**Kick-off: tethered, tracked crawler for cleaning air ducts**

City building departments and hospital operators must keep the ventilation ducts of their buildings free of dust, and people can't get into most of them. They buy by open tender and maintain equipment with their own technicians. We will offer a tracked crawler that brushes the dust loose while a separate vacuum unit draws it off. It is a middle-priced product; we plan 400 a year.

**Use**
- Rectangular sheet-metal ducts, 350 mm wide and up, 300 to 650 mm high. Floor, roof and side walls are to be brushed, with 20 N of brush pressure.
- Slopes of 25 degrees, steps of 18 mm at seams, at least 8 m/min.
- The operator drives by video only. Many ducts are too narrow to turn in, so it must also be driven out backwards.
- If it fails, it is pulled out from behind with up to 500 N.
- One person carries it: 15 kg at most.
- Parked, it must bear a person of 80 kg stepping on it.
- It is hosed down after work: IP67.

**Interfaces**
- The control case and its 15 m tether are given: 24 V, 20 A, RS-485 and video. The tether's plug is circular, size 24, with 12 pins of 10 A. Its socket has a square flange on four M3 screws at 26 mm.
- Normal running may take 220 W.

**Service**
- The customer's technician changes brushes, tracks and whatever carries the brushes, and sets the tracks, with ordinary hand tools and without opening the sealed hull.

**Our shop**
- We are a sheet-metal and machining shop with our own assembly. There is no money for moulds or dies at this volume. The deburring tumbler takes pieces up to 300 mm long.

## Design

## What the ducts ask for

The hard case is one machine for both a 300 mm and a 650 mm duct. The brush must touch the floor, then a roof 650 mm up, and everything rigid must pass under 300 mm. Pressing on the roof pushes the nose down, so the machine wants to tip over its front axle. That load, more than the slope, sets the layout.

## Reaching floor and roof

| Choice | Option | Result at the brief's limits |
|---|---|---|
| Reach | Fixed brush | Needs 650 mm diameter; in the low duct 350 mm of it must fold |
| | Telescopic mast | 307 mm of travel from the 204 mm between deck and low roof: several stages, all in dust |
| | **Lifting arm, 370 mm brushes** | Brush axis from 158 to 547 mm high |
| Lift drive | Gear motor at the pivot | 22 N m; a 3.5 N m worm motor needs another stage of about 7:1 |
| | **Linear actuator under the arm** | 750 N on a 74 to 105 mm lever; its screw locks |
| Brush motor | Crosswise at the brushes | Moves 1.05 kg some 195 mm forward: 2 N m more tipping, with 1.2 N m to spare nose down on a slope |
| | **Under the arm, mitre gears at the tip** | Weight stays back |

The arm pivots at the rear of the deck, 508 mm behind the brush shaft, and swings from 8 to 60 degrees. At 8 degrees the bristles press 27 mm into the floor, and the highest rigid point, the arm camera, is about 217 mm up.

## Sinking the actuator into the hull

With its foot pin on the deck, about 105 mm up, the actuator would have to close to 152 mm. A unit with the 59 mm stroke needed there closes to 159 mm (stroke + 100). The lever with the arm low would also shrink from 105 to 49 mm. So the foot stands in a well that runs through the sealed hull, with its pin 46 mm above the ground. Two slots drain the well through the floor. The price is two more gaskets.

## Tracks

Each track is a stock double-sided HTD 8M timing belt, 30 mm wide, on 28-tooth wheels 200 mm apart. The inner teeth drive and the outer teeth grip. An acetal slide backs the lower run. The hull's lower corners have a 20 mm radius, so at an 18 mm step the belt touches about 6 mm before the hull.

The idler axle is eccentric by 1.5 mm. Slacken one screw outside, turn a washer by its 16 mm flats, and tighten.

## Drives

- **Track:** the slope takes 12.3 × 9.81 × sin 25° = 51 N, and the brush adds 8 N. That is 30 N a side × 0.0357 m = 1.1 N m. A skid turn takes about 0.8 N m at a friction of 0.8. The worm gear motor gives 3.5 N m, and its worm holds the slope. At 6 N m peak the motor's 8 mm shaft, the thinnest in the line, sees about 60 MPa in torsion, its flat left out.
- **Lift:** 20 N × 0.51 m plus about 12 N m of weight makes 22 N m. The actuator gives 750 × 0.105 = 79 N m with the arm low and 55 N m with it fully up.
- **Brush:** 20 N × 0.4 friction × 0.185 m = 1.5 N m, and 3 N m where it rubs floor and roof at once. Geared 35:1, the 60 W planetary motor gives 3.7 N m at 129 rpm through 1:1 mitre gears; geared 15:1 it would give only 1.6. Both ratios take two stages, so the motor is no longer. The mitre gears' teeth carry 3.7 / 0.0114 m = 325 N, which is about 125 MPa in bending and 880 MPa in contact; at 6.5 N m peak it is 220 and 1160 MPa. Whether hardened C45 bears both for long, run either way, is to be asked of the gears' maker. The brush's drag is 20 × 0.4 = 8 N on floor or roof. Once the arm goes up, the board turns the brush the other way until the arm is down at the floor again, so that the drag at the roof pushes the machine back.

## Brushes that reach past the tracks

The side walls can only be brushed if the bristles stand out beyond the tracks. The hubs therefore sit far out on the shaft. Bristle tips reach about 159 mm from the middle, and the tracks' outermost screw heads 142 mm. This leaves the middle 175 mm without bristles.

## A hull that stays shut

The deck seats metal to metal. Its 3 mm foam lies in a 2 mm groove inboard of all the deck's edge screws. The hull sides are 10 mm thick, so the idler's seat can be blind. Holes that go through have O-rings, sealing washers, gaskets, shaft seals or closed nuts. Four M12 sockets in the deck, each coded differently, take the leads of lift, arm camera, brush and head lamps, so the arm comes off from outside.

## Pieces and processes

With no moulds or dies, every mechanical piece we make is cut, bent, milled or turned.

| Pieces | Material | Process, and what it asks |
|---|---|---|
| Hull shell | 5052 aluminium | Laser, four bends; sides welded on |
| Hull sides | 5052 | Laser, milled round a ledge; seats bored after welding |
| Deck, side plates, head plates | 5052 | Laser, drilled or milled; short enough to tumble |
| Arm, pedestal | DC01 steel | Laser, two bends, holes reamed in line; the 378 mm arm is too long for the tumbler, so its edges are broken on the mill |
| Well, foot, drive housing, motor mount, gear case | 6061 | Milled |
| Neck, caps, pilot rings, spacers, ties, sleeves, idler wheels | 6061 | Turned; wheel grooves drilled, then milled to shape |
| Drive wheels, tail block | 11SMnPb30, S235 | Turned; milled. Steel, as weight at the rear holds the tail down |
| Drive and brush shafts | 420 stainless | Turned, seal lands hardened and ground |
| Idler axles, pinion shaft | 303 stainless | Turned |
| Pins | 420 stainless | Bright bar, ground |
| Belt slides, brush hubs, rod sleeves | Acetal | Milled or turned |
| Wheel flanges | 5052 | Laser, then turned |
| Belt adjusters | 304 stainless | Laser, tumbled |
| Gaskets | Closed-cell foam | Cut from sheet |
| Controller board | FR4 | Four layers, varnished |

Bought: belts, motors, actuator, mitre gears, bearings, seals, cameras, lamps, connectors and bristle tufts.

## Wiring

The tether socket, rear camera, pull eye and vent sit on the tail block. One board in the nose carries four motor bridges, the link and the 12 V and 5 V converters. The deck's leads have slack loops, so the deck can be lifted before they are unplugged. Outside, the arm's leads loop beside the arm.

## Assembly and service

1. Weld, bore and coat the hull. Fit tail block, cameras and lamps.
2. Fit drive housings and motors, then wheels, belts and side plates.
3. Fit the board. Close the hull with the deck, which already carries well and pedestal.
4. Lower the actuator into the well and screw its foot from below. Pin the arm, lift in the head, plug in the leads, fit the brushes.

One M4 screw holds each brush. Belts come off after the side plate and the wheels' outer flanges. Neither job opens the hull.

## Check against the brief

| Target | Verdict |
|---|---|
| Duct 350 mm wide, 300 to 650 mm high | Met for fit and reach: 284 mm over the tracks' screws, 318 mm over soft bristles; 217 mm rigid height; roof reach 732 mm. In the lowest ducts the brush rubs floor and roof at once, and its torque there is to be tested; 20 N on each takes 2 × 1.5 = 3 N m, and the motor gives 3.7 |
| Brushing the whole floor and roof | Missed in ducts under about 460 mm wide, where a middle strip stays unbrushed; wider ducts need offset passes. Tufts further in must narrow the bare 175 mm to about 50 mm, so that passes up to 66 mm apart (350 − 284) overlap; their tips then rub along the arm, 64 mm wide, and room, drag and wear there are to be worked out |
| Side walls | To be tested at 20 N, with stiffer bristles: they stand only 17 mm past the tracks |
| 20 N brush pressure | Missed by the bristles: a 0.6 mm nylon filament 164 mm long buckles at about 0.012 N, so the 7 tufts of 44 that meet the floor press with some 4 N at most. Thicker or more filaments must be worked out. The machine itself bears 20 N on the level. The drag at the roof pushes the machine back, so a roof about 370 mm high is worst: 20 × 0.287 − 20 × 0.4 × 0.37 = 2.8 N m tips, and an estimated 9 to 10 N m holds, depending on the final weight. If the brush turned as it does at the floor, 20 × 0.278 + 8 × 0.422 = 8.9 N m would tip under a roof about 420 mm high. To be tested nose down on a 25° slope, where only about 4 N m holds. The added tufts, with their hubs about 0.2 kg, take some 0.6 N m from both. Should the friction be only 0.2, 4.3 N m tips, and the tail must be made heavier for the slope, within the 15 kg |
| 25° slope | Torque met: 2 × 3.5 / 0.0357 = 196 N of pull against 59 N, which leaves room for the tether's drag. Grip on dusty sheet, and balance with the arm up, to be tested |
| 18 mm step | Shape suits it; climbing to be tested |
| 8 m/min | Met: 42 rpm × 0.224 m = 9.4 m/min |
| Driving by video only | To be tested: nose and arm cameras look ahead through the gap between the brushes, which the added tufts narrow |
| Driving out backwards | Met: rear camera and two rear lamps |
| 500 N pull | Met for a straight pull: the eye is rated 75 kg (736 N), and at its screw holes the 4 mm tail sees about 86 MPa (250 N × 32 mm on 35 × 4 mm), of the 190 MPa or so at which 5052-H32 yields. Oblique pulls to be tested |
| 15 kg | Not shown: 12.3 kg planned, an estimated 13.6 kg if the pieces come out heavier, and the added tufts, the arm's rest and a heavier tail come on top; to be added up before release |
| 80 kg stepping on it | Met on the deck: 785 N × 154 mm / 4 on the 76 × 5 mm ahead of the well gives 95 MPa, half the yield. Missed on the arm, which lies over the deck's middle: 785 N × 0.2 m = 157 N m, against the lift's 79. A rest on the deck ahead of the well must carry the parked arm; arm, arm camera, deck and its plugs are to be worked out for it |
| IP67 | To be tested |
| 24 V, 20 A, 220 W | Met with the lift at rest, at about 190 W; missed while it moves, at 9.3 A × 24 V = 223 W, so the board must then slow the tracks. About 15 A with all drives at their limits. The socket takes the given plug, on four M3 screws at 26 mm |
| Service with the hull shut | Met |
| Middle price | Not costed; to be done for 400 a year before release |

Weak spots still open:
- The lift has no force sensor. The controller stops it on rising motor current, and the actuator could otherwise tip the machine. Whether it stops near 20 N is to be tested; if not, it needs a sensor.
- In a 300 mm duct the bristles press floor and roof together, bent 43 mm at the roof; their wear is to be tested.
- The tracks have no suspension; the step tests must show whether they need one.
- A dead machine is dragged out on locked tracks. Its lift locks too, so a raised arm can jam under a lower roof: a way to lower it without power must be added.

The arm's rest, the added tufts, the stiffer bristles and the way to lower a dead arm are still missing from the model that follows. Its release waits for all four.

design.py (build123d, millimetres) builds the pieces and their assembly, and ends with product, the parts list, where each made piece names the folder of its shop programs. Its other words: bodies: what moves as one, the first standing still; joins: how the copies of a body hold; joints: a tree, each at 0 in the pose drawn; loops: pins that close a linkage; couples: gears, screws, belts and cables; rolls: how it runs on the floor; cables: drawn only; order: each copy with the way it comes from, and how far; show: about six seconds of the product at work; along: threaded on before the wire is fixed; carries: the load of its use; yearly: how many are made in a year; spec: the ratings, loads, sizes and flows of such a product; drives: what moves each axis; tools: tool points with their payload. Part 1 of 3:

FILE: design.py
"""Tracked duct cleaning crawler: two rubber tracks, a lifting arm and two brushes on a crosswise shaft. The nose points to -x."""
import math

from build123d import *


LEFT, RIGHT = SIDES = (-1, 1)
LEAD = 0.5  # lead-in chamfer of bores, spigots and shaft ends
EDGE_BREAK = 0.3  # the programs chamfer the open edges of arm, tail block and gear case by this; the smaller sheet pieces are tumbled
RUN = 0.04  # comes off a shaft or spigot that slides into its bore
PRESS = 0.015  # comes off the side plate's bearing seat; that bearing is also clamped on its shaft
PITCH = {3: 0.5, 4: 0.7, 5: 0.8, 6: 1}  # ISO 261
CLEAR = {3: 3.4, 4: 4.5, 5: 5.5, 6: 6.6}  # ISO 273
SUNK = {3: 6.72, 4: 8.96, 5: 11.2}  # heads of ISO 10642
KEY_AF = {3: 2.5, 4: 3, 5: 4, 6: 5}  # hexagon keys of ISO 4762
WHEEL_BEARING, OUTER_BEARING, HEAD_BEARING = (15, 28, 7), (10, 19, 5), (12, 24, 6)  # 6902, 6800, 6901: bore, outside, width
DRIVE_BEARING = WHEEL_BEARING
SHAFT_D, SEAL_D, SEAL_W, SEAL_LIP_D = 12, 22, 7, 16  # lip seals to DIN 3760
SEAL_CONE, SEAL_NOSE = 20, 2  # a shaft enters its seal by a cone of this angle, which starts so much thinner
CONE_L = SEAL_NOSE / 2 / math.tan(math.radians(SEAL_CONE))
CLIP_GROOVE_W, CLIP_GROOVE_DS = 1.1, {12: 11.5, 15: 14.3}  # DIN 471
SHAFT_CIRCLIPS = {12: (1, 3.3, 1.8, 1.7, 3.4, 3.3), 15: (1, 3.6, 2.2, 1.7, 3.4, 3.3)}  # thickness, lug, back, eye, lug's width, gap
BORE_GROOVE_D, BORE_GROOVE_W, BORE_CIRCLIP = 29.4, 1.3, (1.2, 4.8, 2.9, 2, 5.4)  # DIN 472 for 28
KEY_W, KEY_L, KEY_SHAFT, KEY_HUB = 4, 20, 2.5, 1.8  # DIN 6885

# Belts and wheels, HTD 8M. Names that end in _Y are distances from the middle plane.
BELT_PITCH, BELT_W, BELT_TEETH, WHEEL_TEETH = 8, 30, 78, 28
BELT_CORD, TOOTH_H, TOOTH_R, TOOTH_ROOT_R = 0.7, 3.4, 2.6, 0.75  # H8M tooth to ISO 13050
PITCH_R = WHEEL_TEETH * BELT_PITCH / (2 * math.pi)
AXLE_X = (BELT_TEETH - WHEEL_TEETH) * BELT_PITCH / 4
AXLE_Z = PITCH_R + BELT_CORD + TOOTH_H
WHEEL_D = 2 * (PITCH_R - BELT_CORD)
GROOVE_D, GROOVE_DEPTH, GROOVE_FLARE, GROOVE_TIP_R = 5.3, 3.6, 7, 1  # H8M groove to ISO 13050
GROOVE_R = WHEEL_D / 2 - GROOVE_DEPTH + GROOVE_D / 2
WHEEL_Y, RIM_D, RIM_T, TEETH_W = 94, 75, 2.5, 31
FLANGE_T, DISH_D, DISH_DEPTH, WHEEL_SPIGOT_D, FLANGE_PCD, FLANGE_SCREWS, FLANGE_TAP = 3, 62, 0.5, 34, 43, 3, 8
WHEEL_FACE = RIM_T + TEETH_W
WHEEL_L = WHEEL_FACE + FLANGE_T - DISH_DEPTH
WHEEL_RECESS_D, IDLER_LIP_D, IDLER_LIP, IDLER_GAP, SHIELD_D, SHIELD_T = 22, 24, 2, 16.5, 27, 3
IDLER_SEATS = (IDLER_LIP, IDLER_LIP + WHEEL_BEARING[2] + IDLER_GAP)
IDLER_CLIP = IDLER_SEATS[1] + WHEEL_BEARING[2]
PLATE_Y, PLATE_T, PLATE_H, SPACER_X = 131.5, 5, 50, 27
PLATE_LIP_D, PLATE_LIP, WASHER_T = 16, 1, 1.6  # the outer bearing stops on this lip
SPACER_D, SPACER_SPIGOT_D, SPACER_SPIGOT, PLATE_SPIGOT, SPIGOT_PLAY, SPACER_TAP, END_TAP = 16, 10, 3, 1.5, 0.2, 15, 13
SLIDE_L, SLIDE_W, SLIDE_TOP, SLIDE_SKI, SLIDE_R, SLIDE_WINDOW_D, SLIDE_PLAY = 110, 38.5, 15, (14, 6), 8, 24, 0.2
SLIDE_SOLE = PITCH_R - BELT_CORD - TOOTH_H - SLIDE_PLAY

# Hull
HULL_L, HULL_Y, HULL_BOTTOM, HULL_TOP, HULL_R = 274, 92, 15, 91, 11
CHIN_R = 20  # keeps nose and tail inside the belts, so that the belts meet a step first
SHELL_T, SIDE_T, SIDE_EDGE_R, HATCH_X = 4, 10, 2, 114
INSIDE_Y, FLOOR_Z = HULL_Y - SIDE_T, HULL_BOTTOM + SHELL_T
LEDGE_W, LEDGE_H, LEDGE_PLAY = 5, 6, 0.1  # widens each side's top for the deck's gasket
DECK_L, DECK_W, DECK_T, DECK_R = 260, 184, 5, 3
GASKET_T, GASKET_GAP = 3, 2  # foam, free and squeezed
GASKET_W, GASKET_Y, GASKET_R = 6, 81, 5  # the deck's groove, inboard of all its screws: width, middle line and corners
STOP_DS = {3: (3.2, 6), 4: (4.2, 7), 5: (5.2, 8)}  # rings in the holes of the well's gaskets, on which the screws clamp
BLIND_NUT, BLIND_SHANK = (4.2, 6.4, 3.9, 8.5, 5.3), 1.4  # M3: hole, shoulder, barrel, length, thread
DECK_TOP = HULL_TOP + DECK_T
DECK_SCREW_XS, DECK_SCREW_Y, DECK_TAP = (-100, 0, 100), 87, 9
END_SCREW_X = 122.5
NOSE_SCREWS, TAIL_SCREWS = [(-END_SCREW_X, s * 30) for s in SIDES], [(END_SCREW_X, s * 40) for s in SIDES]
DECK_SCREWS = [(x, s * DECK_SCREW_Y) for s in SIDES for x in DECK_SCREW_XS] + NOSE_SCREWS + TAIL_SCREWS
CAMERA_D, CAMERA_BEZEL_D, CAMERA_BEZEL_H, CAMERA_Z = 24, 31, 3, 58
CAMERA_L, CAMERA_FLAT = 30, 10.5
LAMP_D, LAMP_BEZEL_D, LAMP_BEZEL_H, LAMP_L, LAMP_Y, LAMP_Z = 10, 18, 5, 14, 71, 65
PANEL_PLAY, DRILLED_PLAY = 0.3, 0.5
RING_T, RING_GAP = 1, 0.8  # flat rubber rings under the lamps' bezels
PORTS = {"Lift": (54, 47), "Camera": (102, 65), "Brush": (70, 65), "Lamp": (86, 47)}  # M12 sockets to IEC 61076-2 in the deck
PORT_D, PORT_FLAT, PORT_FLANGE_D, PORT_FACE, PORT_TAIL, PORT_MATE_D, PORT_MATE, PORT_PLUG_L = 16, 7, 22, 10, 9, 12, 8.5, 55

# Tail block, level with the nose camera. On it x runs to the right and y up: tether socket on the left, camera on the right, pull eye and vent between
BLOCK_W, BLOCK_H, BLOCK_T, BLOCK_R, BLOCK_TAP = 120, 46, 20, 6, 10
BLOCK_SCREWS = [(x, y) for x in (-50, 50) for y in (-10, 10)]
BLOCK_CORD, BLOCK_RING, BLOCK_GROOVE_W, BLOCK_GROOVE = 2, (113, 36, 10), 2.5, 1.5  # the O-ring's middle line: width, height, corners
TAIL_Y, EYE_AT, EYE_SHANK, EYE_TAP, VENT_AT, VENT_SHANK, VENT_TAP, VENT_HOLE_D = 28, (0, 7), 13, (14.5, 2), (0, -11), 6, 8, 6
SOCKET_D, SOCKET_BORE, SOCKET_FRONT, SOCKET_BACK, SOCKET_FLANGE, SOCKET_FLANGE_T, SOCKET_PITCH, SOCKET_TAP = 24, 22, 19, 13, 34, 3, 26, 8
SOCKET_HOLES = [(i * SOCKET_PITCH / 2, j * SOCKET_PITCH / 2) for i in SIDES for j in SIDES]

# Track drives
HOUSING_Y, HOUSING_SPIGOT_D, HOUSING_SEAT, HOUSING_R, HOUSING_LIP = 62.5, 28, 17, 3, 2
HOUSING_RELIEF_D, HOUSING_RELIEF, PILOT_D, PILOT_T, WORM_BOSS_D = 24, 2, 30, 1.5, 13
O_RING, O_RING_Y, O_GROOVE_D, O_GROOVE_W = (25, 2), 86, 25, 2.7
WORM_BOX, WORM_END, WORM_CAN_D, WORM_CAN_L, WORM_SHAFT_D, WORM_SHAFT_L, WORM_TAP = (58, 40, 33), 18, 36, 58, 8, 15, 6
WORM_HOLES = [(x, y) for x in (-35, 13) for y in (-15, 15)]
DRIVE_Y, DRIVE_COLLAR_D, DRIVE_SOCKET, DRIVE_SET_Y, DRIVE_ACCESS_D, KEY_Y = 64.5, 17.5, 14, 68, 5.5, 111  # the squeezed bore circlip passes over the collar
BEARING_CLIP_Y, WHEEL_CLIP_YS = HOUSING_Y + HOUSING_SEAT, (WHEEL_Y - CLIP_GROOVE_W, WHEEL_Y + WHEEL_FACE)
DRIVE_BEARING_Y, DRIVE_SEAL_Y, LAND_Y = BEARING_CLIP_Y - DRIVE_BEARING[2], HULL_Y - HOUSING_LIP - SEAL_W, 89.5
PLATE_BEARING_Y = PLATE_Y + PLATE_T - PLATE_LIP - OUTER_BEARING[2]
SHAFT_END_Y, AXLE_END_Y = PLATE_BEARING_Y + OUTER_BEARING[2] - 0.5, PLATE_Y + PLATE_T - 0.5

# Each idler axle is an eccentric, which is set from outside: its journals lie THROW under the wheel's axis, so a quarter turn moves the wheel that far forward or back
THROW, JOURNAL_D, JOURNAL_SEAT, JOURNAL_L, AXLE_COLLAR_D, AXLE_COLLAR_T, SLEEVE_BORE, SLEEVE_D = 1.5, 11, 7, 6.5, 22, 1.5, 15.2, 19
ADJUSTER_D, ADJUSTER_BORE, ADJUSTER_T, ADJUSTER_AF = 18, 6.4, 2, 16
DOG_AT, DOG_D, DOG_L, DOG_HOLE, DOG_PLAY = 5, 2, 8, 6, 0.2  # the spring pin by which that washer turns the axle

# O-rings, bore and cord, at what passes through the hull
SPACER_RING, SCREW_RING, BEZEL_RING, PORT_RING, VENT_RING = (6, 1.5), (4, 1), (25, 1.5), (17, 1.5), (6, 1)
FACE_GAP, SCREW_SEAT_D, SCREW_SEAT = 1.2, 5.6, 4.2
FACE_GROOVES = {1: (1.4, 0.75), 1.5: (2, 1.15)}  # width and depth, by cord

# Controller board
BOARD_X, BOARD_L, BOARD_W, BOARD_T, BOARD_R, STANDOFF_D, STANDOFF_L = -72, 88, 116, 1.6, 3, 5, 8
BOARD_HOLES = [(x, y) for x in (-39, 39) for y in (-53, 53)]
BOARD_HOLE_D, STANDOFF_TAP = 3.2, 5
BOARD_Z = FLOOR_Z + STANDOFF_L
PLUGS = {"left track": (12, -42), "power": (23, -24), "link": (12, -9), "lift": (12, 8), "brush": (12, 25), "right track": (12, 42),
         "rear left lamp": (-4, -49), "rear camera": (-4, 2), "arm camera": (-4, 18), "head lamps": (-4, 34), "rear right lamp": (-4, 49),
         "front left lamp": (-13, -49), "front camera": (-26, 2), "front right lamp": (-13, 49)}
PLUG_H, POWER_PLUG_H = 7, 20

# Lift. On the arm, x runs out from the pivot and z stands square to it.
PIVOT_X, PIVOT_Z, ARM_ANGLE, ARM_LOW, ARM_SWEEP, ARM_HIGH = 120, 128, 17, 8, 11, 60  # the end switches set the ends; the bristles reach the floor at ARM_SWEEP, and are pressed in by 27 at ARM_LOW
PIVOT_D, PIN_D, BUSH_D, BUSH_L, BUSH_FLANGE_D, BUSH_FLANGE_T, BUSH_PLAY = 10, 8, 12, 7, 18, 1, 0.5
ARM_W, ARM_T, ARM_BEND_R, ARM_TOP, WEB_FROM, WEB_TO = 64, 2, 2, 35, 28, 335
ARM_INSIDE = ARM_W - 2 * ARM_T
ARM_HEEL, ARM_ROOT_Z, ARM_STEP_X, ARM_EDGE_Z, ARM_NOSE = 16, -7, 149, 4, (362, 12)
ROW_Z, ROD_X, TIE_XS = 12, 208, (233, 277, 306, 335)
SLIT, SLIT_Z, SLIT_W, SLIT_END, SLIT_END_D, DROP, DROP_Z, DROP_DS = (44, 134), 24, 2, (44, 23), 4, (62, 82), 16, (10, 6)
REAR_TIE, REAR_TIE_D, REAR_TIE_TAP, REAR_TIE_PLAY = (32, 24), 8, 9, 0.5
CLIP_AT, CLIP_D, CLIP_REACH, TRIM_X, TRIM_T, TRIM_LIP = (172, 11), 10, 13, (82, 144), 1, 5
ARM_CAMERA_X, ARM_CAMERA_Z, ARM_CAMERA_D, ARM_CAMERA_FRONT, STEM_D = 112, 59, 28, 11, 8
PEDESTAL_X, PEDESTAL_T, PEDESTAL_BEND_R, PEDESTAL_FRONT_H, PEDESTAL_TOP_R = (82, 130), 3, 3, 30, 10
PEDESTAL_W = ARM_INSIDE - 2 * (BUSH_FLANGE_T + BUSH_PLAY)
PEDESTAL_SCREWS, PEDESTAL_STUDS, STUD_D, STUD_L = [(105, s * 19) for s in SIDES], [(END_SCREW_X, s * 16) for s in SIDES], 5, 16
STUD_SEAT_D = 9  # the studs are clinched in spot faces, level with the floor of the gasket's groove
FOOT_X, FOOT_Z, EYE_W, EYE_BUSH_D, PIN_SLEEVE_D, PIN_PLAY, END_PLAY = 54, 46, 18, 10, 13, 0.2, 0.4
FOOT_W, FOOT_TOP, FOOT_BASE_T, FOOT_R, FOOT_SPIGOT_D, FOOT_SPIGOT, FOOT_PIN_TAP, FOOT_SCREW_XS = 34, 9, 9, 2, 12, 3, 11, (-11.5, 11.5)
FOOT_SCREWS = [(FOOT_X + x, 0) for x in FOOT_SCREW_XS]
OPENING_X, OPENING_W, OPENING_R, DECK_OPENING_X = (-23, 109), 42, 8, -29  # the deck's opening runs further forward, where the tube leans at ARM_LOW
WELL_T, WELL_FLOOR_T, WELL_FLANGE_X, WELL_FLANGE_W, WELL_FLANGE_T, WELL_TAP = 3, 6, (-38, 113), 70, 14, 9
WELL_H = HULL_TOP - FLOOR_Z - GASKET_GAP
WELL_DEPTH = WELL_H - WELL_FLOOR_T
FOOT_DROP = FOOT_Z - HULL_TOP + WELL_DEPTH
DRAIN_XS, DRAIN_W = ((-18, 33), (74, 105)), 28
WELL_SCREWS = [(x, y) for x in (-16, 62) for y in (-26.5, 26.5)]
ACTUATOR_CLOSED, ACTUATOR_STROKE, ACTUATOR_BOX, ACTUATOR_BOX_W = 185, 85, (20, 52), 38  # closed length = stroke + 100
TUBE_SIZE, TUBE_TOP, TUBE_CAP, TUBE_SCREW, CAN_OFFSET, CAN_D, CAN_TOP, CAN_CAP = (28, 26), 168, 8, (-8, 155), 37, 36, 128, 7
CAN_SEAT, CAN_BOSS, CAN_BOSS_D = 62, (19, 13), 8
ROD_TAIL, ACTUATOR_LEAD, GLAND_D, GLAND_H = 42, (0, 105), 9, 9

# Head, in the arm's coordinates. Its axis dips by HEAD_TILT toward the brushes, which keeps the motor's tail off the deck.
HEAD_Z, BRUSH_X, HEAD_TILT = -41, 508, 1.5
HEAD_PLATE_T, HEAD_PLATE_FROM, HEAD_PLATE_Z, HEAD_PLATE_KNEE, HEAD_PLATE_FOOT = 3, 146, (-2, 21), (340, 352), (358, -52)
HEAD_PLAY, NOTCH_D, NOTCH_FLARE = 1, 13.6, 2  # room for the coats and the bends' tolerance; the screws draw the cheeks in
HEAD_W = ARM_INSIDE - HEAD_PLAY
TIE_L = HEAD_W - 2 * HEAD_PLATE_T
TIE_D, TIE_SPIGOT_D, TIE_SPIGOT = 12, 8, 2.8
MOTOR_X, MOTOR_D, MOTOR_CAN_D, MOTOR_L, MOTOR_GEAR_L, MOTOR_CAP_L, MOTOR_GLAND_TURN = 383, 52, 42, 165, 55, 7, 25
MOTOR_PCD, MOTOR_BOSS_D, MOTOR_BOSS_H, MOTOR_SHAFT_D, MOTOR_SHAFT_L, MOTOR_TAP = 43, 32, 3, 10, 22, 10
MOUNT_T, MOUNT_TOP, MOUNT_R, MOUNT_SCREW_ZS, MOUNT_TAP, HEAD_LAMP_Y, HEAD_LAMP_Z = 20, 47, 4, (0, 27), 9, 14, 38
MOUNT_PIN_ZS, MOUNT_PIN_D, MOUNT_PIN_L, MOUNT_PIN_HOLE, SET_ACCESS_D = (13.5, 40), 3, 8, 5.5, 6
NECK_D, NECK_FLANGE_T, NECK_SPIGOT, NECK_BORE, NECK_SEAT = 34, 7, 3, 20, 10
CASE_H, CASE_W, CASE_BACK, CASE_R = 44, 50, 48, 2
CASE_BORE, CASE_SCREW_X, CAP_PCD, CAP_TAP = 30, -39, 37, 7
CAP_D, CAP_FLANGE_T, CAP_SPIGOT, CAP_HORN_D, CAP_SEAL_SEAT, CAP_L, CAP_LIP_D = 43, 5, 4, 29, 15, 16.5, 13
GEAR_MODULE, GEAR_TEETH, GEAR_FACE, GEAR_BACK, GEAR_HUB_D, GEAR_PIN_AT, GEAR_PIN_D, BACKLASH = 1.5, 18, 6, 25, 20, 20, 4, 0.25
NECK_X = MOTOR_X + MOUNT_T
NECK_L = BRUSH_X - GEAR_BACK - NECK_X
PINION_X, PINION_SOCKET_D, PINION_SOCKET, PINION_SET_X, ABUTMENT_D, PINION_END_X = 387, 20, 19.5, 394, 15.5, 497
HUB_Y, HUB_D, HUB_L, HUB_BORE_L, HUB_SCREW_AT, HUB_SCREW_SEAT, HUB_HEAD_D = 106, 42, 32, 25, 5.5, 12, 7.5
HUB_PLAY, TIP_D, TIP_L, TIP_FLAT, TIP_POCKET_D, TIP_POCKET_R = 0.1, 8, 5, 3, 9.5, 2.6
BRUSH_LAND_Y, HUB_SHAFT_D = 44, SHAFT_D - SEAL_NOSE  # beyond its seal lands the brush shaft is too thin to touch their lips
BRUSH_D, TUFTS, TUFT_D, TUFT_SPREAD, TUFT_STRANDS = 370, 10, 6.1, 50, 44
TUFT_DEPTH, TUFT_HOLE_D, TUFT_HOLE_L, TUFT_ANCHOR = 8, 6, 9, (7, 0.4, 1.5)
TUFT_ROWS = ((13, -2, 0), (22, 2, 18))  # place along the hub, outward lean, first tuft's angle from upright
BRUSH_SHAFT_Y = HUB_Y + HUB_BORE_L

BASE = (Align.CENTER, Align.CENTER, Align.MIN)
HANG = (Align.CENTER, Align.CENTER, Align.MAX)
FLIP = Rot(180, 0, 0)


def half_section(*corners):
    """The sketch to revolve about z: corners (diameter, z), or (diameter, z, chamfer)."""
    points, spots = [], [Vector(c[0] / 2, c[1]) for c in corners]
    for k, (corner, spot) in enumerate(zip(corners, spots)):
        neighbours = (spots[k - 1], spots[(k + 1) % len(spots)])
        points += [spot + (other - spot).normalized() * corner[2] for other in neighbours] if len(corner) > 2 else [spot]
    return Plane.XZ * Face(Wire.make_polygon(points))


def outline(*corners):
    """A flat outline: corners (x, y), or (x, y, radius)."""
    face = Face(Wire.make_polygon([c[:2] for c in corners]))
    for x, y, radius in (c for c in corners if len(c) > 2):
        face = face.fillet_2d(radius, [face.vertices().sort_by_distance((x, y, 0))[0]])
    return face if face.normal_at().Z > 0 else -face


def drilled(d, depth):
    """A blind hole down -z, with the drill's point."""
    return Solid.revolve(half_section((0, 0), (d, 0), (d, -depth), (0, -depth - 0.3 * d)), 360, Axis.Z)


def tapped(d, depth, spare=3):
    """A blind thread down -z, and its core hole some spare pitches deeper."""
    core, deep = d - PITCH[d], depth + spare * PITCH[d]
    return Solid.revolve(half_section((0, 0), (d, 0), (d, -depth), (core, -depth), (core, -deep), (0, -deep - 0.3 * core)), 360, Axis.Z)


def sunk(d, depth):
    """A countersunk clearance hole down -z."""
    return Solid.revolve(half_section((0, 0), (SUNK[d], 0), (CLEAR[d], (CLEAR[d] - SUNK[d]) / 2), (CLEAR[d], -depth), (0, -depth)), 360, Axis.Z)


def bore(d, depth, through=False):
    """A flat-bottomed seat down -z with its lead-in, at both ends if it runs through."""
    floor = [(d, LEAD - depth), (d + 2 * LEAD, -depth)] if through else [(d, -depth)]
    return Solid.revolve(half_section((0, 0), (d + 2 * LEAD, 0), (d, -LEAD), *floor, (0, -depth)), 360, Axis.Z)


def d_hole(d, flat):
    """A panel hole for a thread with a flat at +y."""
    with BuildSketch() as hole:
        Circle((d + PANEL_PLAY) / 2)
        with Locations((0, flat + PANEL_PLAY / 2)):
            Rectangle(d, d, align=(Align.CENTER, Align.MIN), mode=Mode.SUBTRACT)
    return hole.face()


def band(length, width, radius, across):
    """A closed strip about a rounded rectangle."""
    with BuildSketch() as strip:
        RectangleRounded(length + across, width + across, radius + across / 2)
        RectangleRounded(length - across, width - across, radius - across / 2, mode=Mode.SUBTRACT)
    return strip.face()


def face_groove(inside, cord):
    """An O-ring's groove, up +z into a face that seats on metal."""
    width, depth = FACE_GROOVES[cord]
    return make_sleeve(inside + cord - width, inside + cord + width, depth, 0)


def facing(x, y, z, way):
    """A place whose z axis points that way."""
    return Pos(x, y, z) * {"+x": Rot(0, 90, 0), "-x": Rot(0, -90, 0), "+y": Rot(-90, 0, 0), "-y": Rot(90, 0, 0), "+z": Rot(0, 0, 0), "-z": Rot(180, 0, 0)}[way]


def ring_of(diameter, count, start=0):
    return [(diameter / 2 * math.cos(a), diameter / 2 * math.sin(a)) for a in (math.radians(start + 360 * k / count) for k in range(count))]


# ---------------------------------------------------------------- hull

LAMP_HOLES = [(s * LAMP_Y, LAMP_Z - CAMERA_Z, LAMP_D + PANEL_PLAY) for s in SIDES]
TAIL_HOLES = [(-TAIL_Y, 0, SOCKET_BORE), (*VENT_AT, VENT_HOLE_D), *[(*at, CLEAR[5]) for at in BLOCK_SCREWS]]
WELL_STOPS = [(3, at) for at in WELL_SCREWS] + [(4, at) for at in PEDESTAL_SCREWS]


def on_wall(end):
    """On the outside of nose (-1) or tail (1), level with the cameras: z outward, y up."""
    return facing(end * HULL_L / 2, 0, CAMERA_Z, "+x" if end > 0 else "-x") * Rot(0, 0, 90 * end)


def wall_holes(end):
    """The holes of nose or tail, seen from outside."""
    camera_x, rounds = (TAIL_Y, LAMP_HOLES + TAIL_HOLES) if end > 0 else (0, LAMP_HOLES)
    with BuildSketch() as holes:
        with Locations((camera_x, 0)):
            add(d_hole(CAMERA_D, CAMERA_FLAT))
        for x, y, d in rounds:
            with Locations((x, y)):
                Circle(d / 2)
    return holes.sketch


def hull_profile(inset=0):
    x, low, high = HULL_L / 2 - inset, HULL_BOTTOM + inset, HULL_TOP - inset
    return outline((-x, low, CHIN_R - inset), (x, low, CHIN_R - inset), (x, high, HULL_R - inset), (-x, high, HULL_R - inset))


def drains():
    """Dirt and wash water fall out of the well through these."""
    with BuildSketch() as sketch:
        for front, back in DRAIN_XS:
            with Locations(((front + back) / 2, 0)):
                SlotOverall(back - front, DRAIN_W)
    return sketch.sketch


def make_hull_shell():
    """Nose, floor and tail in one folded sheet, with a lip for the deck at each end."""
    with BuildPart() as shell:
        with BuildSketch(Plane.XZ):
            add(hull_profile())
            add(hull_profile(SHELL_T), mode=Mode.SUBTRACT)
            with Locations((0, HULL_TOP)):
                Rectangle(2 * HATCH_X, 4 * SHELL_T, mode=Mode.SUBTRACT)
        extrude(amount=INSIDE_Y, both=True)
        for end in SIDES:
            extrude(on_wall(end) * wall_holes(end), SHELL_T, both=True, mode=Mode.SUBTRACT)
        extrude(drains(), FLOOR_Z, mode=Mode.SUBTRACT)
        with Locations(*[facing(x, y, HULL_BOTTOM, "-z") for x, y in FOOT_SCREWS]):
            add(sunk(5, SHELL_T), mode=Mode.SUBTRACT)
        with Locations(*[(x, y, HULL_TOP) for x, y in NOSE_SCREWS + TAIL_SCREWS]):
            Hole(BLIND_NUT[0] / 2, 2 * SHELL_T)
    return shell.part


SIDE_TOP = HULL_TOP - AXLE_Z


def ledge_outline():
    """Between the shell's two lips, and flush with them."""
    half = HATCH_X - LEDGE_PLAY
    return outline((-half, SIDE_TOP - LEDGE_H), (half, SIDE_TOP - LEDGE_H), (half, SIDE_TOP), (-half, SIDE_TOP))


def make_hull_side_left():
    """Origin on the outer face, midway between the axles; y is up."""
    with BuildPart() as side:
        extrude(Pos(0, -AXLE_Z) * hull_profile(), -SIDE_T)
        fillet(side.edges().group_by(Axis.Z)[-1], SIDE_EDGE_R)
        extrude(Pos(0, 0, -SIDE_T) * ledge_outline(), -LEDGE_W)
        with Locations((AXLE_X, 0)):
            add(bore(HOUSING_SPIGOT_D, SIDE_T, through=True), mode=Mode.SUBTRACT)
        with Locations((-AXLE_X, -THROW)):
            add(bore(JOURNAL_D, JOURNAL_SEAT), mode=Mode.SUBTRACT)
        with Locations(*[(AXLE_X + x, y) for x, y in WORM_HOLES]):
            add(sunk(4, SIDE_T), mode=Mode.SUBTRACT)
            Hole(SCREW_SEAT_D / 2, SCREW_SEAT)  # for the O-ring on the screw's plain shank
        with Locations(*[(s * SPACER_X, 0) for s in SIDES]):
            add(bore(SPACER_SPIGOT_D, SPACER_SPIGOT + FACE_GAP), mode=Mode.SUBTRACT)
            Hole(CLEAR[5] / 2)
        with Locations(*[facing(x, SIDE_TOP, DECK_SCREW_Y - HULL_Y, "+y") for x in DECK_SCREW_XS]):
            add(tapped(3, DECK_TAP), mode=Mode.SUBTRACT)
    return side.part


def make_hull_side_right():
    return mirror(make_hull_side_left(), Plane.XZ)


def block_outline():
    x, y = BLOCK_W / 2, BLOCK_H / 2
    return outline((-x, -y, BLOCK_R), (x, -y, BLOCK_R), (x, y, BLOCK_R), (-x, y, BLOCK_R))


def make_tail_block():
    """The metal seat of tether socket, rear camera, pull eye and vent; it bears on the tail at z = 0. It is of steel, to balance the head."""
    with BuildPart() as block:
        extrude(block_outline(), BLOCK_T)
        extrude(band(*BLOCK_RING, BLOCK_GROOVE_W), BLOCK_GROOVE, mode=Mode.SUBTRACT)
        with Locations(*[facing(x, y, 0, "-z") for x, y in BLOCK_SCREWS]):
            add(tapped(5, BLOCK_TAP), mode=Mode.SUBTRACT)
        with Locations((-TAIL_Y, 0, BLOCK_T)):
            add(bore(SOCKET_BORE, BLOCK_T, through=True), mode=Mode.SUBTRACT)
            with Locations(*SOCKET_HOLES):
                add(tapped(3, SOCKET_TAP), mode=Mode.SUBTRACT)
        with Locations((TAIL_Y, 0, BLOCK_T)):
            Hole((CAMERA_D + DRILLED_PLAY) / 2)
        with Locations((*EYE_AT, BLOCK_T)):
            add(tapped(6, *EYE_TAP), mode=Mode.SUBTRACT)
        with Locations((*VENT_AT, BLOCK_T)):
            Hole((6 - PITCH[6]) / 2)
            Hole(3, VENT_TAP)  # M6
    return block.part


def opening(grow=0, start=OPENING_X[0]):
    """The actuator's way through the deck and down the well."""
    front, back, half, r = start - grow, OPENING_X[1] - OPENING_W / 2, OPENING_W / 2 + grow, OPENING_R + grow
    with BuildSketch() as sketch:
        add(outline((front, -half, r), (back, -half), (back, half), (front, half, r)))
        with Locations((back, 0)):
            Circle(half)
    return sketch.face()


def deck_groove():
    return band(2 * HATCH_X + GASKET_W, 2 * GASKET_Y, GASKET_R, GASKET_W)


def make_deck():
    """Its rim seats on the hull; a groove and a recess in its underside hold the two gaskets."""
    with BuildPart() as deck:
        with BuildSketch():
            RectangleRounded(DECK_L, DECK_W, DECK_R)
            add(opening(start=DECK_OPENING_X), mode=Mode.SUBTRACT)
            with Locations(*PEDESTAL_SCREWS):
                Circle(CLEAR[4] / 2, mode=Mode.SUBTRACT)
            with Locations(*PEDESTAL_STUDS):
                Circle(STUD_D / 2, mode=Mode.SUBTRACT)
            with Locations(*PORTS.values()):
                add(d_hole(PORT_D, PORT_FLAT), mode=Mode.SUBTRACT)
        extrude(amount=DECK_T)
        extrude([deck_groove(), well_flange()], GASKET_GAP, dir=(0, 0, 1), mode=Mode.SUBTRACT)
        with Locations(*PEDESTAL_STUDS):
            Cylinder(STUD_SEAT_D / 2, GASKET_GAP, align=BASE, mode=Mode.SUBTRACT)
        with Locations(*[(x, y, DECK_T) for x, y in DECK_SCREWS + WELL_SCREWS]):
            add(sunk(3, DECK_T), mode=Mode.SUBTRACT)
    return deck.part


def make_deck_gasket():
    with BuildPart() as gasket:
        extrude(deck_groove(), GASKET_T)
    return gasket.part


def well_flange():
    (front, back), half = WELL_FLANGE_X, WELL_FLANGE_W / 2
    return outline((front, -half, OPENING_R), (back, -half, OPENING_R), (back, half, OPENING_R), (front, half, OPENING_R))


def make_well():
    """A shaft from the deck to the floor, open at the top and with two drain slots in its bottom, that carries the actuator's foot; its top face is z = 0."""
    with BuildPart() as well:
        extrude(well_flange(), -WELL_FLANGE_T)
        extrude(opening(WELL_T), -WELL_H)
        extrude(opening(), -WELL_DEPTH, mode=Mode.SUBTRACT)
        extrude(drains(), -WELL_H, mode=Mode.SUBTRACT)
        for d, at in WELL_STOPS:
            with Locations(at):
                add(tapped(d, WELL_TAP), mode=Mode.SUBTRACT)
        with Locations((FOOT_X, 0)):
            Hole(FOOT_SPIGOT_D / 2)
        with Locations(*FOOT_SCREWS):
            Hole(CLEAR[5] / 2)
    return well.part


def make_well_gasket():
    with BuildPart() as gasket:
        with BuildSketch():
            add(well_flange())
            add(opening(start=DECK_OPENING_X), mode=Mode.SUBTRACT)
            for d, at in WELL_STOPS:
                with Locations(at):
                    Circle(STOP_DS[d][1] / 2, mode=Mode.SUBTRACT)
        extrude(amount=GASKET_T)
    return gasket.part


def make_floor_gasket():
    with BuildPart() as gasket:
        with BuildSketch():
            add(opening(WELL_T))
            add(drains(), mode=Mode.SUBTRACT)
            with Locations(*FOOT_SCREWS):
                Circle(STOP_DS[5][1] / 2, mode=Mode.SUBTRACT)
        extrude(amount=GASKET_T)
    return gasket.part


def foot_outline():
    half = FOOT_W / 2
    return outline((-half, -half, FOOT_R), (half, -half, FOOT_R), (half, half, FOOT_R), (-half, half, FOOT_R))


def make_foot():
    """The fork of the actuator's lower eye; it stands on the well's floor, z = 0, and is screwed from under the hull."""
    pilot, height = FOOT_SPIGOT_D - RUN, FOOT_DROP + FOOT_TOP
    with BuildPart() as foot:
        extrude(foot_outline(), height)
        revolve(half_section((0, -FOOT_SPIGOT), (pilot, -FOOT_SPIGOT, LEAD), (pilot, 0), (0, 0)))
        with Locations((0, 0, FOOT_BASE_T)):
            Box(FOOT_W, EYE_W + 2 * END_PLAY, height, align=BASE, mode=Mode.SUBTRACT)
        with Locations(*[(x, 0) for x in FOOT_SCREW_XS]):
            Hole(2.5)  # M5
        with Locations(facing(0, 0, FOOT_DROP, "+y")):
            Hole(PIN_D / 2)
    return foot.part


def make_controller_board():
    with BuildPart() as board:
        with BuildSketch():
            RectangleRounded(BOARD_L, BOARD_W, BOARD_R)
            with Locations(*BOARD_HOLES):
                Circle(BOARD_HOLE_D / 2, mode=Mode.SUBTRACT)
        extrude(amount=BOARD_T)
    return board.part


# ---------------------------------------------------------------- tracks: z runs outward along the axles

HOUSING_T, HOUSING_L = INSIDE_Y - HOUSING_Y, HULL_Y - HOUSING_Y
HOUSING_CLIP = HOUSING_SEAT - DRIVE_BEARING[2] - BORE_GROOVE_W


def housing_outline():
    back, front, half = WORM_END, WORM_END - WORM_BOX[0], WORM_BOX[1] / 2
    return outline((front, -half, HOUSING_R), (back, -half, HOUSING_R), (back, half, HOUSING_R), (front, half, HOUSING_R))


def make_drive_housing():
    """Carries the gear motor on z = 0, and the bearing and seal of the drive shaft."""
    seat, relief, lip = DRIVE_BEARING[1], HOUSING_SEAT + HOUSING_RELIEF, HOUSING_L - HOUSING_LIP
    with BuildPart() as housing:
        extrude(housing_outline(), HOUSING_T)
        revolve(half_section((0, HOUSING_T), (HOUSING_SPIGOT_D - RUN, HOUSING_T), (HOUSING_SPIGOT_D - RUN, HOUSING_L, LEAD), (0, HOUSING_L)))
        revolve(half_section((0, 0), (PILOT_D + 2 * LEAD, 0), (PILOT_D, LEAD), (PILOT_D, PILOT_T), (seat, PILOT_T, LEAD), (seat, HOUSING_SEAT), (HOUSING_RELIEF_D, HOUSING_SEAT),
                             (HOUSING_RELIEF_D, relief), (SEAL_D, relief, LEAD), (SEAL_D, lip), (SEAL_LIP_D, lip), (SEAL_LIP_D, HOUSING_L), (0, HOUSING_L)), mode=Mode.SUBTRACT)
        with Locations((0, 0, HOUSING_CLIP)):
            Cylinder(BORE_GROOVE_D / 2, BORE_GROOVE_W, align=BASE, mode=Mode.SUBTRACT)
        with Locations((0, 0, O_RING_Y - HOUSING_Y - O_GROOVE_W / 2)):
            add(make_sleeve(O_GROOVE_D, HOUSING_SPIGOT_D, O_GROOVE_W, 0), mode=Mode.SUBTRACT)
        with Locations(*WORM_HOLES):
            Hole(CLEAR[4] / 2)
        with Locations(facing(0, 0, DRIVE_SET_Y - HOUSING_Y, "+y")):
            Hole(DRIVE_ACCESS_D / 2)  # for the set screws' key
    return housing.part


def make_pilot_ring():
    """Centres the gear motor's boss, at z = 0, on the housing's bearing seat."""
    with BuildPart() as ring:
        revolve(half_section((WORM_BOSS_D, 0, 0.3), (PILOT_D - RUN, 0), (PILOT_D - RUN, PILOT_T), (WORM_BOSS_D, PILOT_T)))
    return ring.part


def make_drive_shaft():
    """The seal runs on the hardened and ground land; keyway and grooves beyond it are too thin to touch its lip."""
    collar, land, step, end = (y - DRIVE_Y for y in (DRIVE_BEARING_Y, LAND_Y, PLATE_BEARING_Y, SHAFT_END_Y))
    land_d = DRIVE_BEARING[0]
    with BuildPart() as shaft:
        revolve(half_section((0, 0), (DRIVE_COLLAR_D, 0, LEAD), (DRIVE_COLLAR_D, collar), (land_d, collar), (land_d, land), (land_d - SEAL_NOSE, land + CONE_L), (SHAFT_D, land + CONE_L),
                             (SHAFT_D, step, 0.3), (OUTER_BEARING[0], step), (OUTER_BEARING[0], end, LEAD), (0, end)))
        for d, y in ((land_d, BEARING_CLIP_Y), *[(SHAFT_D, y) for y in WHEEL_CLIP_YS]):
            with Locations((0, 0, y - DRIVE_Y)):
                add(make_sleeve(CLIP_GROOVE_DS[d], DRIVE_COLLAR_D, CLIP_GROOVE_W, 0), mode=Mode.SUBTRACT)
        with Locations(facing(0, 0, 0, "-z")):
            add(drilled(WORM_SHAFT_D, DRIVE_SOCKET), mode=Mode.SUBTRACT)
            add(bore(WORM_SHAFT_D, 2 * LEAD), mode=Mode.SUBTRACT)
        with Locations((0, 0, end)):
            add(tapped(6, END_TAP), mode=Mode.SUBTRACT)
        with Locations(*[facing(0, 0, DRIVE_SET_Y - DRIVE_Y, way) for way in ("+x", "+y")]):
            Cylinder(2.5, DRIVE_COLLAR_D, align=BASE, mode=Mode.SUBTRACT)  # M5 set screws, one on the flat and one square to it
        with BuildSketch(Plane.YZ.offset(SHAFT_D / 2 - KEY_SHAFT)):
            with Locations((0, KEY_Y - DRIVE_Y)):
                SlotOverall(KEY_L, KEY_W, rotation=90)
        extrude(amount=KEY_W, mode=Mode.SUBTRACT)
    return shaft.part


def tooth_tip():
    """The centre of a tooth's tip radius, beside the groove on the x axis."""
    flare, reach = math.radians(GROOVE_FLARE), WHEEL_D / 2 - GROOVE_TIP_R
    turn = flare + math.asin((GROOVE_D / 2 + GROOVE_TIP_R - GROOVE_R * math.sin(flare)) / reach)
    return Vector(reach, 0).rotate(Axis.Z, math.degrees(turn))


def belt_groove():
    """A round bottom, flared flanks and rounded tips, open toward +x."""
    tip, across = tooth_tip(), Vector(0, 1).rotate(Axis.Z, GROOVE_FLARE)
    root, flank, crest = Vector(GROOVE_R, 0) + across * GROOVE_D / 2, tip - across * GROOVE_TIP_R, tip.normalized() * WHEEL_D / 2
    with BuildSketch() as groove:
        with BuildLine():
            RadiusArc((GROOVE_R - GROOVE_D / 2, 0), root, GROOVE_D / 2)
            Line(root, flank)
            RadiusArc(flank, crest, -GROOVE_TIP_R)
            Polyline(crest, (RIM_D / 2, crest.Y), (RIM_D / 2, 0))
            mirror(about=Plane.XZ)
        make_face()
    return groove.face()


def toothed_wheel():
    """What drive wheel and idler share: inner rim, 28 grooves, and the seat of the outer flange."""
    with BuildPart() as wheel:
        revolve(half_section((0, 0), (RIM_D, 0, LEAD), (RIM_D, RIM_T), (WHEEL_D, RIM_T), (WHEEL_D, WHEEL_FACE, LEAD), (WHEEL_SPIGOT_D - RUN, WHEEL_FACE),
                             (WHEEL_SPIGOT_D - RUN, WHEEL_L, LEAD), (0, WHEEL_L)))
        with BuildSketch(Plane.XY.offset(RIM_T)):
            with PolarLocations(0, WHEEL_TEETH):
                add(belt_groove())
        extrude(amount=TEETH_W, mode=Mode.SUBTRACT)
        with Locations((0, 0, WHEEL_FACE)), PolarLocations(FLANGE_PCD / 2, FLANGE_SCREWS):
            add(tapped(3, FLANGE_TAP), mode=Mode.SUBTRACT)
    return wheel.part


def make_drive_wheel():
    with BuildPart() as wheel:
        add(toothed_wheel())
        revolve(half_section((0, 0), (SHAFT_D + 0.6, 0), (SHAFT_D, 0.3), (SHAFT_D, WHEEL_FACE), (WHEEL_RECESS_D, WHEEL_FACE), (WHEEL_RECESS_D, WHEEL_L), (0, WHEEL_L)), mode=Mode.SUBTRACT)
        Box(SHAFT_D / 2 + KEY_HUB, KEY_W, WHEEL_L, align=(Align.MIN, Align.CENTER, Align.MIN), mode=Mode.SUBTRACT)
    return wheel.part


def make_idler_wheel():
    with BuildPart() as wheel:
        add(toothed_wheel())
        Hole(IDLER_LIP_D / 2)
        with Locations((0, 0, WHEEL_L)):
            add(bore(WHEEL_BEARING[1], WHEEL_L - IDLER_LIP), mode=Mode.SUBTRACT)
        with Locations((0, 0, IDLER_CLIP)):
            Cylinder(BORE_GROOVE_D / 2, BORE_GROOVE_W, align=BASE, mode=Mode.SUBTRACT)
    return wheel.part


def make_wheel_flange():
    floor = FLANGE_T - DISH_DEPTH
    with BuildPart() as flange:
        revolve(half_section((WHEEL_SPIGOT_D, 0, LEAD), (RIM_D, 0), (RIM_D, FLANGE_T, LEAD), (DISH_D, FLANGE_T), (DISH_D, floor), (WHEEL_SPIGOT_D, floor)))
        with Locations((0, 0, floor)), PolarLocations(FLANGE_PCD / 2, FLANGE_SCREWS):
            add(sunk(3, floor), mode=Mode.SUBTRACT)
    return flange.part


def make_idler_axle():
    """The collar bears on the hull at z = 0, and x is up. One journal turns in the hull's blind seat, the other in the side plate."""
    ring, shoulder, end = (y - HULL_Y for y in (WHEEL_Y + IDLER_LIP, PLATE_Y - LEAD, AXLE_END_Y))
    seat, journal = WHEEL_BEARING[0], JOURNAL_D - RUN
    with BuildPart() as axle:
        revolve(half_section((0, 0), (AXLE_COLLAR_D, 0), (AXLE_COLLAR_D, AXLE_COLLAR_T), (SLEEVE_D, AXLE_COLLAR_T), (SLEEVE_D, ring), (seat, ring), (seat, shoulder, 0.3), (0, shoulder)))
        with Locations((-THROW, 0)):
            add(Solid.revolve(half_section((0, -JOURNAL_L), (journal, -JOURNAL_L, LEAD), (journal, end, 0.3), (0, end)), 360, Axis.Z))
        with Locations((0, 0, end)):
            add(tapped(6, END_TAP), mode=Mode.SUBTRACT)
        with Locations((-DOG_AT, 0, end)):
            add(drilled(DOG_D, DOG_HOLE), mode=Mode.SUBTRACT)
    return axle.part


def make_adjuster():
    """Slacken the axle screw, turn this by a spanner until the belt is taut, and tighten: the screw clamps it and the axle to the side plate."""
    notch = DOG_D + DOG_PLAY
    with BuildPart() as adjuster:
        with BuildSketch():
            Circle(ADJUSTER_D / 2)
            Rectangle(ADJUSTER_AF, 2 * ADJUSTER_D, rotation=90, mode=Mode.INTERSECT)
            Circle(ADJUSTER_BORE / 2, mode=Mode.SUBTRACT)
            with Locations((-DOG_AT / 2, 0)):
                SlotCenterToCenter(DOG_AT, notch, mode=Mode.SUBTRACT)
        extrude(amount=ADJUSTER_T)
    return adjuster.part


def make_sleeve(inside, outside, length, edge=0.3):
    with BuildPart() as sleeve:
        Cylinder(outside / 2, length, align=BASE)
        Hole(inside / 2)
        if edge:
            chamfer(sleeve.edges().filter_by(GeomType.CIRCLE), edge)
    return sleeve.part


def make_inner_sleeve():
    return make_sleeve(SLEEVE_BORE, SLEEVE_D, IDLER_GAP)


def make_outer_sleeve():
    return make_sleeve(IDLER_LIP_D, WHEEL_BEARING[1] - 0.1, IDLER_GAP)


def make_end_sleeve():
    """Its collar stands in the mouth of the idler's bore and keeps grit off the bearing."""
    length = PLATE_Y - WHEEL_Y - IDLER_CLIP
    with BuildPart() as sleeve:
        revolve(half_section((SLEEVE_BORE, 0, 0.3), (SLEEVE_D, 0, 0.3), (SLEEVE_D, length - SHIELD_T), (SHIELD_D, length - SHIELD_T, 0.3), (SHIELD_D, length, 0.3), (SLEEVE_BORE, length, 0.3)))
    return sleeve.part


def make_plate_spacer():
    length, pilot = PLATE_Y - HULL_Y, SPACER_SPIGOT_D - RUN
    with BuildPart() as spacer:
        revolve(half_section((0, -SPACER_SPIGOT), (pilot, -SPACER_SPIGOT, LEAD), (pilot, 0), (SPACER_D, 0), (SPACER_D, length, LEAD), (pilot, length),
                             (pilot, length + PLATE_SPIGOT, 0.3), (0, length + PLATE_SPIGOT)))
        with Locations(facing(0, 0, -SPACER_SPIGOT, "-z"), (0, 0, length + PLATE_SPIGOT)):
            add(tapped(5, SPACER_TAP), mode=Mode.SUBTRACT)
    return spacer.part


def slide_outline():
    half, (run, rise) = SLIDE_L / 2, SLIDE_SKI
    right = [(half - run, -SLIDE_SOLE, SLIDE_R), (half, rise - SLIDE_SOLE, SLIDE_R), (half, SLIDE_TOP, SLIDE_R)]
    return outline(*right, *[(-x, y, r) for x, y, r in right[::-1]])


def make_belt_slide():
    """Backs the lower run between the wheels; y is up."""
    with BuildPart() as slide:
        extrude(slide_outline(), SLIDE_W / 2, both=True)
        with GridLocations(2 * SPACER_X, 0, 2, 1):
            Hole(SPACER_D / 2 + SLIDE_PLAY / 2)
        Hole(SLIDE_WINDOW_D / 2)
    return slide.part


def make_side_plate_left():
    with BuildPart() as plate:
        with BuildSketch():
            SlotCenterToCenter(2 * AXLE_X, PLATE_H)
        extrude(amount=PLATE_T)
        with Locations(facing(-AXLE_X, -THROW, 0, "-z")):
            add(bore(JOURNAL_D, PLATE_T), mode=Mode.SUBTRACT)
        with Locations(facing(AXLE_X, 0, 0, "-z")):
            add(bore(OUTER_BEARING[1] - PRESS, PLATE_T - PLATE_LIP), mode=Mode.SUBTRACT)
            Hole(PLATE_LIP_D / 2)
        with Locations(*[facing(s * SPACER_X, 0, 0, "-z") for s in SIDES]):
            add(bore(SPACER_SPIGOT_D, PLATE_SPIGOT + SPIGOT_PLAY), mode=Mode.SUBTRACT)
        with Locations(*[(s * SPACER_X, 0, PLATE_T) for s in SIDES]):
            add(sunk(5, PLATE_T), mode=Mode.SUBTRACT)
    return plate.part


def make_side_plate_right():
    return mirror(make_side_plate_left(), Plane.XZ)


# ---------------------------------------------------------------- arm

def pedestal_cheek():
    """In the product's x, and the height above the deck."""
    (front, back), top = PEDESTAL_X, PIVOT_Z - DECK_TOP + PEDESTAL_TOP_R
    return outline((front, 0), (back, 0), (back, top, PEDESTAL_TOP_R), (PIVOT_X - PEDESTAL_TOP_R, top, PEDESTAL_TOP_R), (front, PEDESTAL_FRONT_H, PEDESTAL_T))


def make_pedestal():
    height, t, r = 2 * (PIVOT_Z - DECK_TOP), PEDESTAL_T, PEDESTAL_BEND_R
    with BuildPart() as pedestal:
        with BuildSketch(Plane.YZ.offset(PEDESTAL_X[0])):
            with Locations((0, height / 2)):
                RectangleRounded(PEDESTAL_W, height, r + t)
                RectangleRounded(PEDESTAL_W - 2 * t, height - 2 * t, r, mode=Mode.SUBTRACT)
        extrude(amount=PEDESTAL_X[1] - PEDESTAL_X[0])
        extrude(Plane.XZ * pedestal_cheek(), PEDESTAL_W, both=True, mode=Mode.INTERSECT)
        extrude(opening(), t, mode=Mode.SUBTRACT)  # the actuator's gearbox swings through here
        for d, places in ((4, PEDESTAL_SCREWS), (STUD_D, PEDESTAL_STUDS)):
            with Locations(*places):
                Hole(CLEAR[d] / 2, 2 * t)
        with Locations(facing(PIVOT_X, 0, PIVOT_Z - DECK_TOP, "+y")):
            Hole(BUSH_D / 2)
    return pedestal.part


ARM_BEND_Z = ARM_TOP - ARM_T - ARM_BEND_R

def drop_window():
    lean, ends = math.asin((DROP_DS[0] - DROP_DS[1]) / 2 / (DROP[1] - DROP[0])), [(x, d / 2) for x, d in zip(DROP, DROP_DS)]
    with BuildSketch() as window:
        add(outline(*[(x + r * math.sin(lean), DROP_Z + s * r * math.cos(lean)) for s in SIDES for x, r in ends[::s]]))
        for x, r in ends:
            with Locations((x, DROP_Z)):
                Circle(r)
    return window.face()


def arm_cheek():
    """One side of the channel up to its top, with the slit, the drop-shaped window and the screw holes."""
    with BuildSketch() as cheek:
        add(outline((WEB_FROM, ARM_TOP), (WEB_FROM, ARM_BEND_Z), (-ARM_HEEL, ROW_Z, 12), (-ARM_HEEL, -26, ARM_HEEL), (34, ARM_ROOT_Z, 10), (ARM_STEP_X, ARM_ROOT_Z, 2),
                    (ARM_STEP_X, ARM_EDGE_Z, 2), (ARM_NOSE[0], ARM_EDGE_Z, 3), (*ARM_NOSE, 3), (WEB_TO, ARM_BEND_Z), (WEB_TO, ARM_TOP)))
        with Locations((sum(SLIT) / 2, SLIT_Z)):
            SlotOverall(SLIT[1] - SLIT[0], SLIT_W, mode=Mode.SUBTRACT)
        with Locations(SLIT_END):
            Circle(SLIT_END_D / 2, mode=Mode.SUBTRACT)
        add(drop_window(), mode=Mode.SUBTRACT)
        with Locations(*[(x, ROW_Z) for x in TIE_XS]):
            Circle(CLEAR[5] / 2, mode=Mode.SUBTRACT)
        with Locations(REAR_TIE):
            Circle(CLEAR[3] / 2, mode=Mode.SUBTRACT)
    return cheek.face()


def make_arm():
    with BuildPart() as arm:
        with BuildSketch(Plane.YZ):
            RectangleRounded(ARM_W, 2 * ARM_TOP, ARM_BEND_R + ARM_T)
            RectangleRounded(ARM_INSIDE, 2 * (ARM_TOP - ARM_T), ARM_BEND_R, mode=Mode.SUBTRACT)
        extrude(amount=BRUSH_X, both=True)
        extrude(Plane.XZ * arm_cheek(), ARM_W, both=True, mode=Mode.INTERSECT)
        for x, z, d in ((0, 0, PIVOT_D), (ROD_X, ROW_Z, PIN_D)):
            with Locations(facing(x, 0, z, "+y")):
                Hole(d / 2)
        with Locations((ARM_CAMERA_X, 0, ARM_TOP)):
            Hole((STEM_D + PANEL_PLAY) / 2, 2 * ARM_T)
        with Locations((*CLIP_AT, ARM_TOP)):
            Hole(CLEAR[4] / 2, 2 * ARM_T)
    return arm.part


def make_pin(d, length, thread, depth=END_TAP):
    """A plain pin, tapped at both ends, about its middle."""
    with BuildPart() as pin:
        Cylinder(d / 2, length)
        chamfer(pin.edges().filter_by(GeomType.CIRCLE), LEAD)
        with Locations(facing(0, 0, -length / 2, "-z"), (0, 0, length / 2)):
            add(tapped(thread, depth), mode=Mode.SUBTRACT)
    return pin.part


def make_pivot_pin():
    return make_pin(PIVOT_D - RUN, ARM_W, 6)


def make_rod_pin():
    return make_pin(PIN_D - RUN, ARM_W, 5)


def make_foot_pin():
    return make_pin(PIN_D - RUN, FOOT_W, 5, FOOT_PIN_TAP)


def make_rear_tie():
    return make_pin(REAR_TIE_D, ARM_INSIDE - REAR_TIE_PLAY, 3, REAR_TIE_TAP)


def make_rod_sleeve():
    return make_sleeve(PIN_D + PIN_PLAY, PIN_SLEEVE_D, (ARM_INSIDE - EYE_W) / 2 - END_PLAY)


# ---------------------------------------------------------------- head

HEAD = Pos(BRUSH_X, 0, HEAD_Z) * Rot(0, HEAD_TILT, 0)  # on the arm, where the two shafts meet


def on_head(x, z):
    """The arm's x and z of a place that lies x along the head and z above its axis."""
    at = (HEAD * Pos(x - BRUSH_X, 0, z)).position
    return at.X, at.Z


MOUNT_SCREWS, MOUNT_PINS = ([on_head(MOTOR_X + MOUNT_T / 2, z) for z in zs] for zs in (MOUNT_SCREW_ZS, MOUNT_PIN_ZS))


def make_head_plate():
    """The head is lifted into the arm until the notch meets the rod sleeve, which lines up the screw holes."""
    (low, high), (knee, shoulder), r = HEAD_PLATE_Z, HEAD_PLATE_KNEE, MOUNT_R
    with BuildPart() as plate:
        with BuildSketch():
            add(outline((HEAD_PLATE_FROM, low, r), (knee, low, 2 * r), (*HEAD_PLATE_FOOT, 2 * r), (*on_head(NECK_X, HEAD_PLATE_FOOT[1] - HEAD_Z), r), (*on_head(NECK_X, MOUNT_TOP), r),
                        (shoulder, high, 2 * r), (HEAD_PLATE_FROM, high, r)))
            with Locations(*[(x, ROW_Z) for x in TIE_XS]):
                Circle((TIE_SPIGOT_D + PANEL_PLAY) / 2, mode=Mode.SUBTRACT)
            with Locations(*MOUNT_SCREWS):
                Circle(CLEAR[5] / 2, mode=Mode.SUBTRACT)
            with Locations(*MOUNT_PINS):
                Circle(MOUNT_PIN_D / 2, mode=Mode.SUBTRACT)
            with Locations((ROD_X, ROW_Z)):
                Circle(NOTCH_D / 2, mode=Mode.SUBTRACT)
                add(outline(*[(s * (NOTCH_D / 2 + flare), z) for s in SIDES for flare, z in ((0, 0), (NOTCH_FLARE, high - ROW_Z))[::s]]), mode=Mode.SUBTRACT)
        extrude(amount=HEAD_PLATE_T / 2, both=True)
    return plate.part


def make_head_tie():
    half, end = TIE_L / 2, TIE_L / 2 + TIE_SPIGOT
    with BuildPart() as tie:
        revolve(half_section((0, -end), (TIE_SPIGOT_D, -end, LEAD), (TIE_SPIGOT_D, -half), (TIE_D, -half), (TIE_D, half), (TIE_SPIGOT_D, half), (TIE_SPIGOT_D, end, LEAD), (0, end)))
        with Locations(facing(0, 0, -end, "-z"), (0, 0, end)):
            add(tapped(5, END_TAP), mode=Mode.SUBTRACT)
    return tie.part


MOTOR_HOLES = ring_of(MOTOR_PCD, 4, 45)
CAP_HOLES = ring_of(CAP_PCD, 4, 45)


def mount_outline():
    half = TIE_L / 2
    return outline((-half, -half, MOUNT_R), (half, -half, MOUNT_R), (half, MOUNT_TOP, MOUNT_R), (-half, MOUNT_TOP, MOUNT_R))


def make_motor_mount():
    """The motor bears on z = 0, the neck on the other face; y is up."""
    with BuildPart() as mount:
        extrude(mount_outline(), MOUNT_T)
        with Locations((0, 0, MOUNT_T)):
            add(bore(MOTOR_BOSS_D, MOUNT_T, through=True), mode=Mode.SUBTRACT)
        with Locations(*MOTOR_HOLES):
            Hole(CLEAR[4] / 2)
        with Locations(*[(s * HEAD_LAMP_Y, HEAD_LAMP_Z) for s in SIDES]):
            Hole(LAMP_D / 2)  # M10 x 1
        with Locations(facing(0, MOUNT_SCREW_ZS[0], MOUNT_T / 2, "+x")):
            Hole(2.5)  # M5, through to the bore
        with Locations(*[facing(s * TIE_L / 2, MOUNT_SCREW_ZS[1], MOUNT_T / 2, way) for s, way in zip(SIDES, ("-x", "+x"))]):
            add(tapped(5, MOUNT_TAP), mode=Mode.SUBTRACT)
        with Locations(*[facing(s * TIE_L / 2, z, MOUNT_T / 2, way) for s, way in zip(SIDES, ("-x", "+x")) for z in MOUNT_PIN_ZS]):
            add(drilled(MOUNT_PIN_D, MOUNT_PIN_HOLE), mode=Mode.SUBTRACT)
        with Locations(facing(0, 0, PINION_SET_X - MOTOR_X, "-y")):
            Cylinder(SET_ACCESS_D / 2, TIE_L, align=BASE, mode=Mode.SUBTRACT)  # M6, for the set screw's key and then a plug
    return mount.part


NECK_SEATS = (NECK_SEAT, NECK_L - HEAD_BEARING[2])
NECK_SCREW_AT = BRUSH_X + CASE_SCREW_X - NECK_X


def make_neck():
    """Carries the pinion shaft from the motor mount, at z = 0, into the gear case."""
    seat, pilot, tube, shoulder = HEAD_BEARING[1], MOTOR_BOSS_D - RUN, NECK_D - RUN, NECK_SEATS[0] + HEAD_BEARING[2]
    with BuildPart() as neck:
        revolve(half_section((seat, -NECK_SPIGOT, LEAD), (pilot, -NECK_SPIGOT, LEAD), (pilot, 0), (MOTOR_D, 0), (MOTOR_D, NECK_FLANGE_T, LEAD), (tube, NECK_FLANGE_T),
                             (tube, NECK_L, LEAD), (seat, NECK_L, LEAD), (seat, NECK_SEATS[1]), (NECK_BORE, NECK_SEATS[1]), (NECK_BORE, shoulder), (seat, shoulder)))
        with Locations(*MOTOR_HOLES):
            Hole(CLEAR[4] / 2)
        with Locations(facing(0, 0, NECK_SCREW_AT, "+y")):
            Hole(2)  # M4
    return neck.part


def case_outline():
    half = CASE_H / 2
    return outline((-CASE_BACK, -half, CASE_R), (half, -half, CASE_R), (half, half, CASE_R), (-CASE_BACK, half, CASE_R))
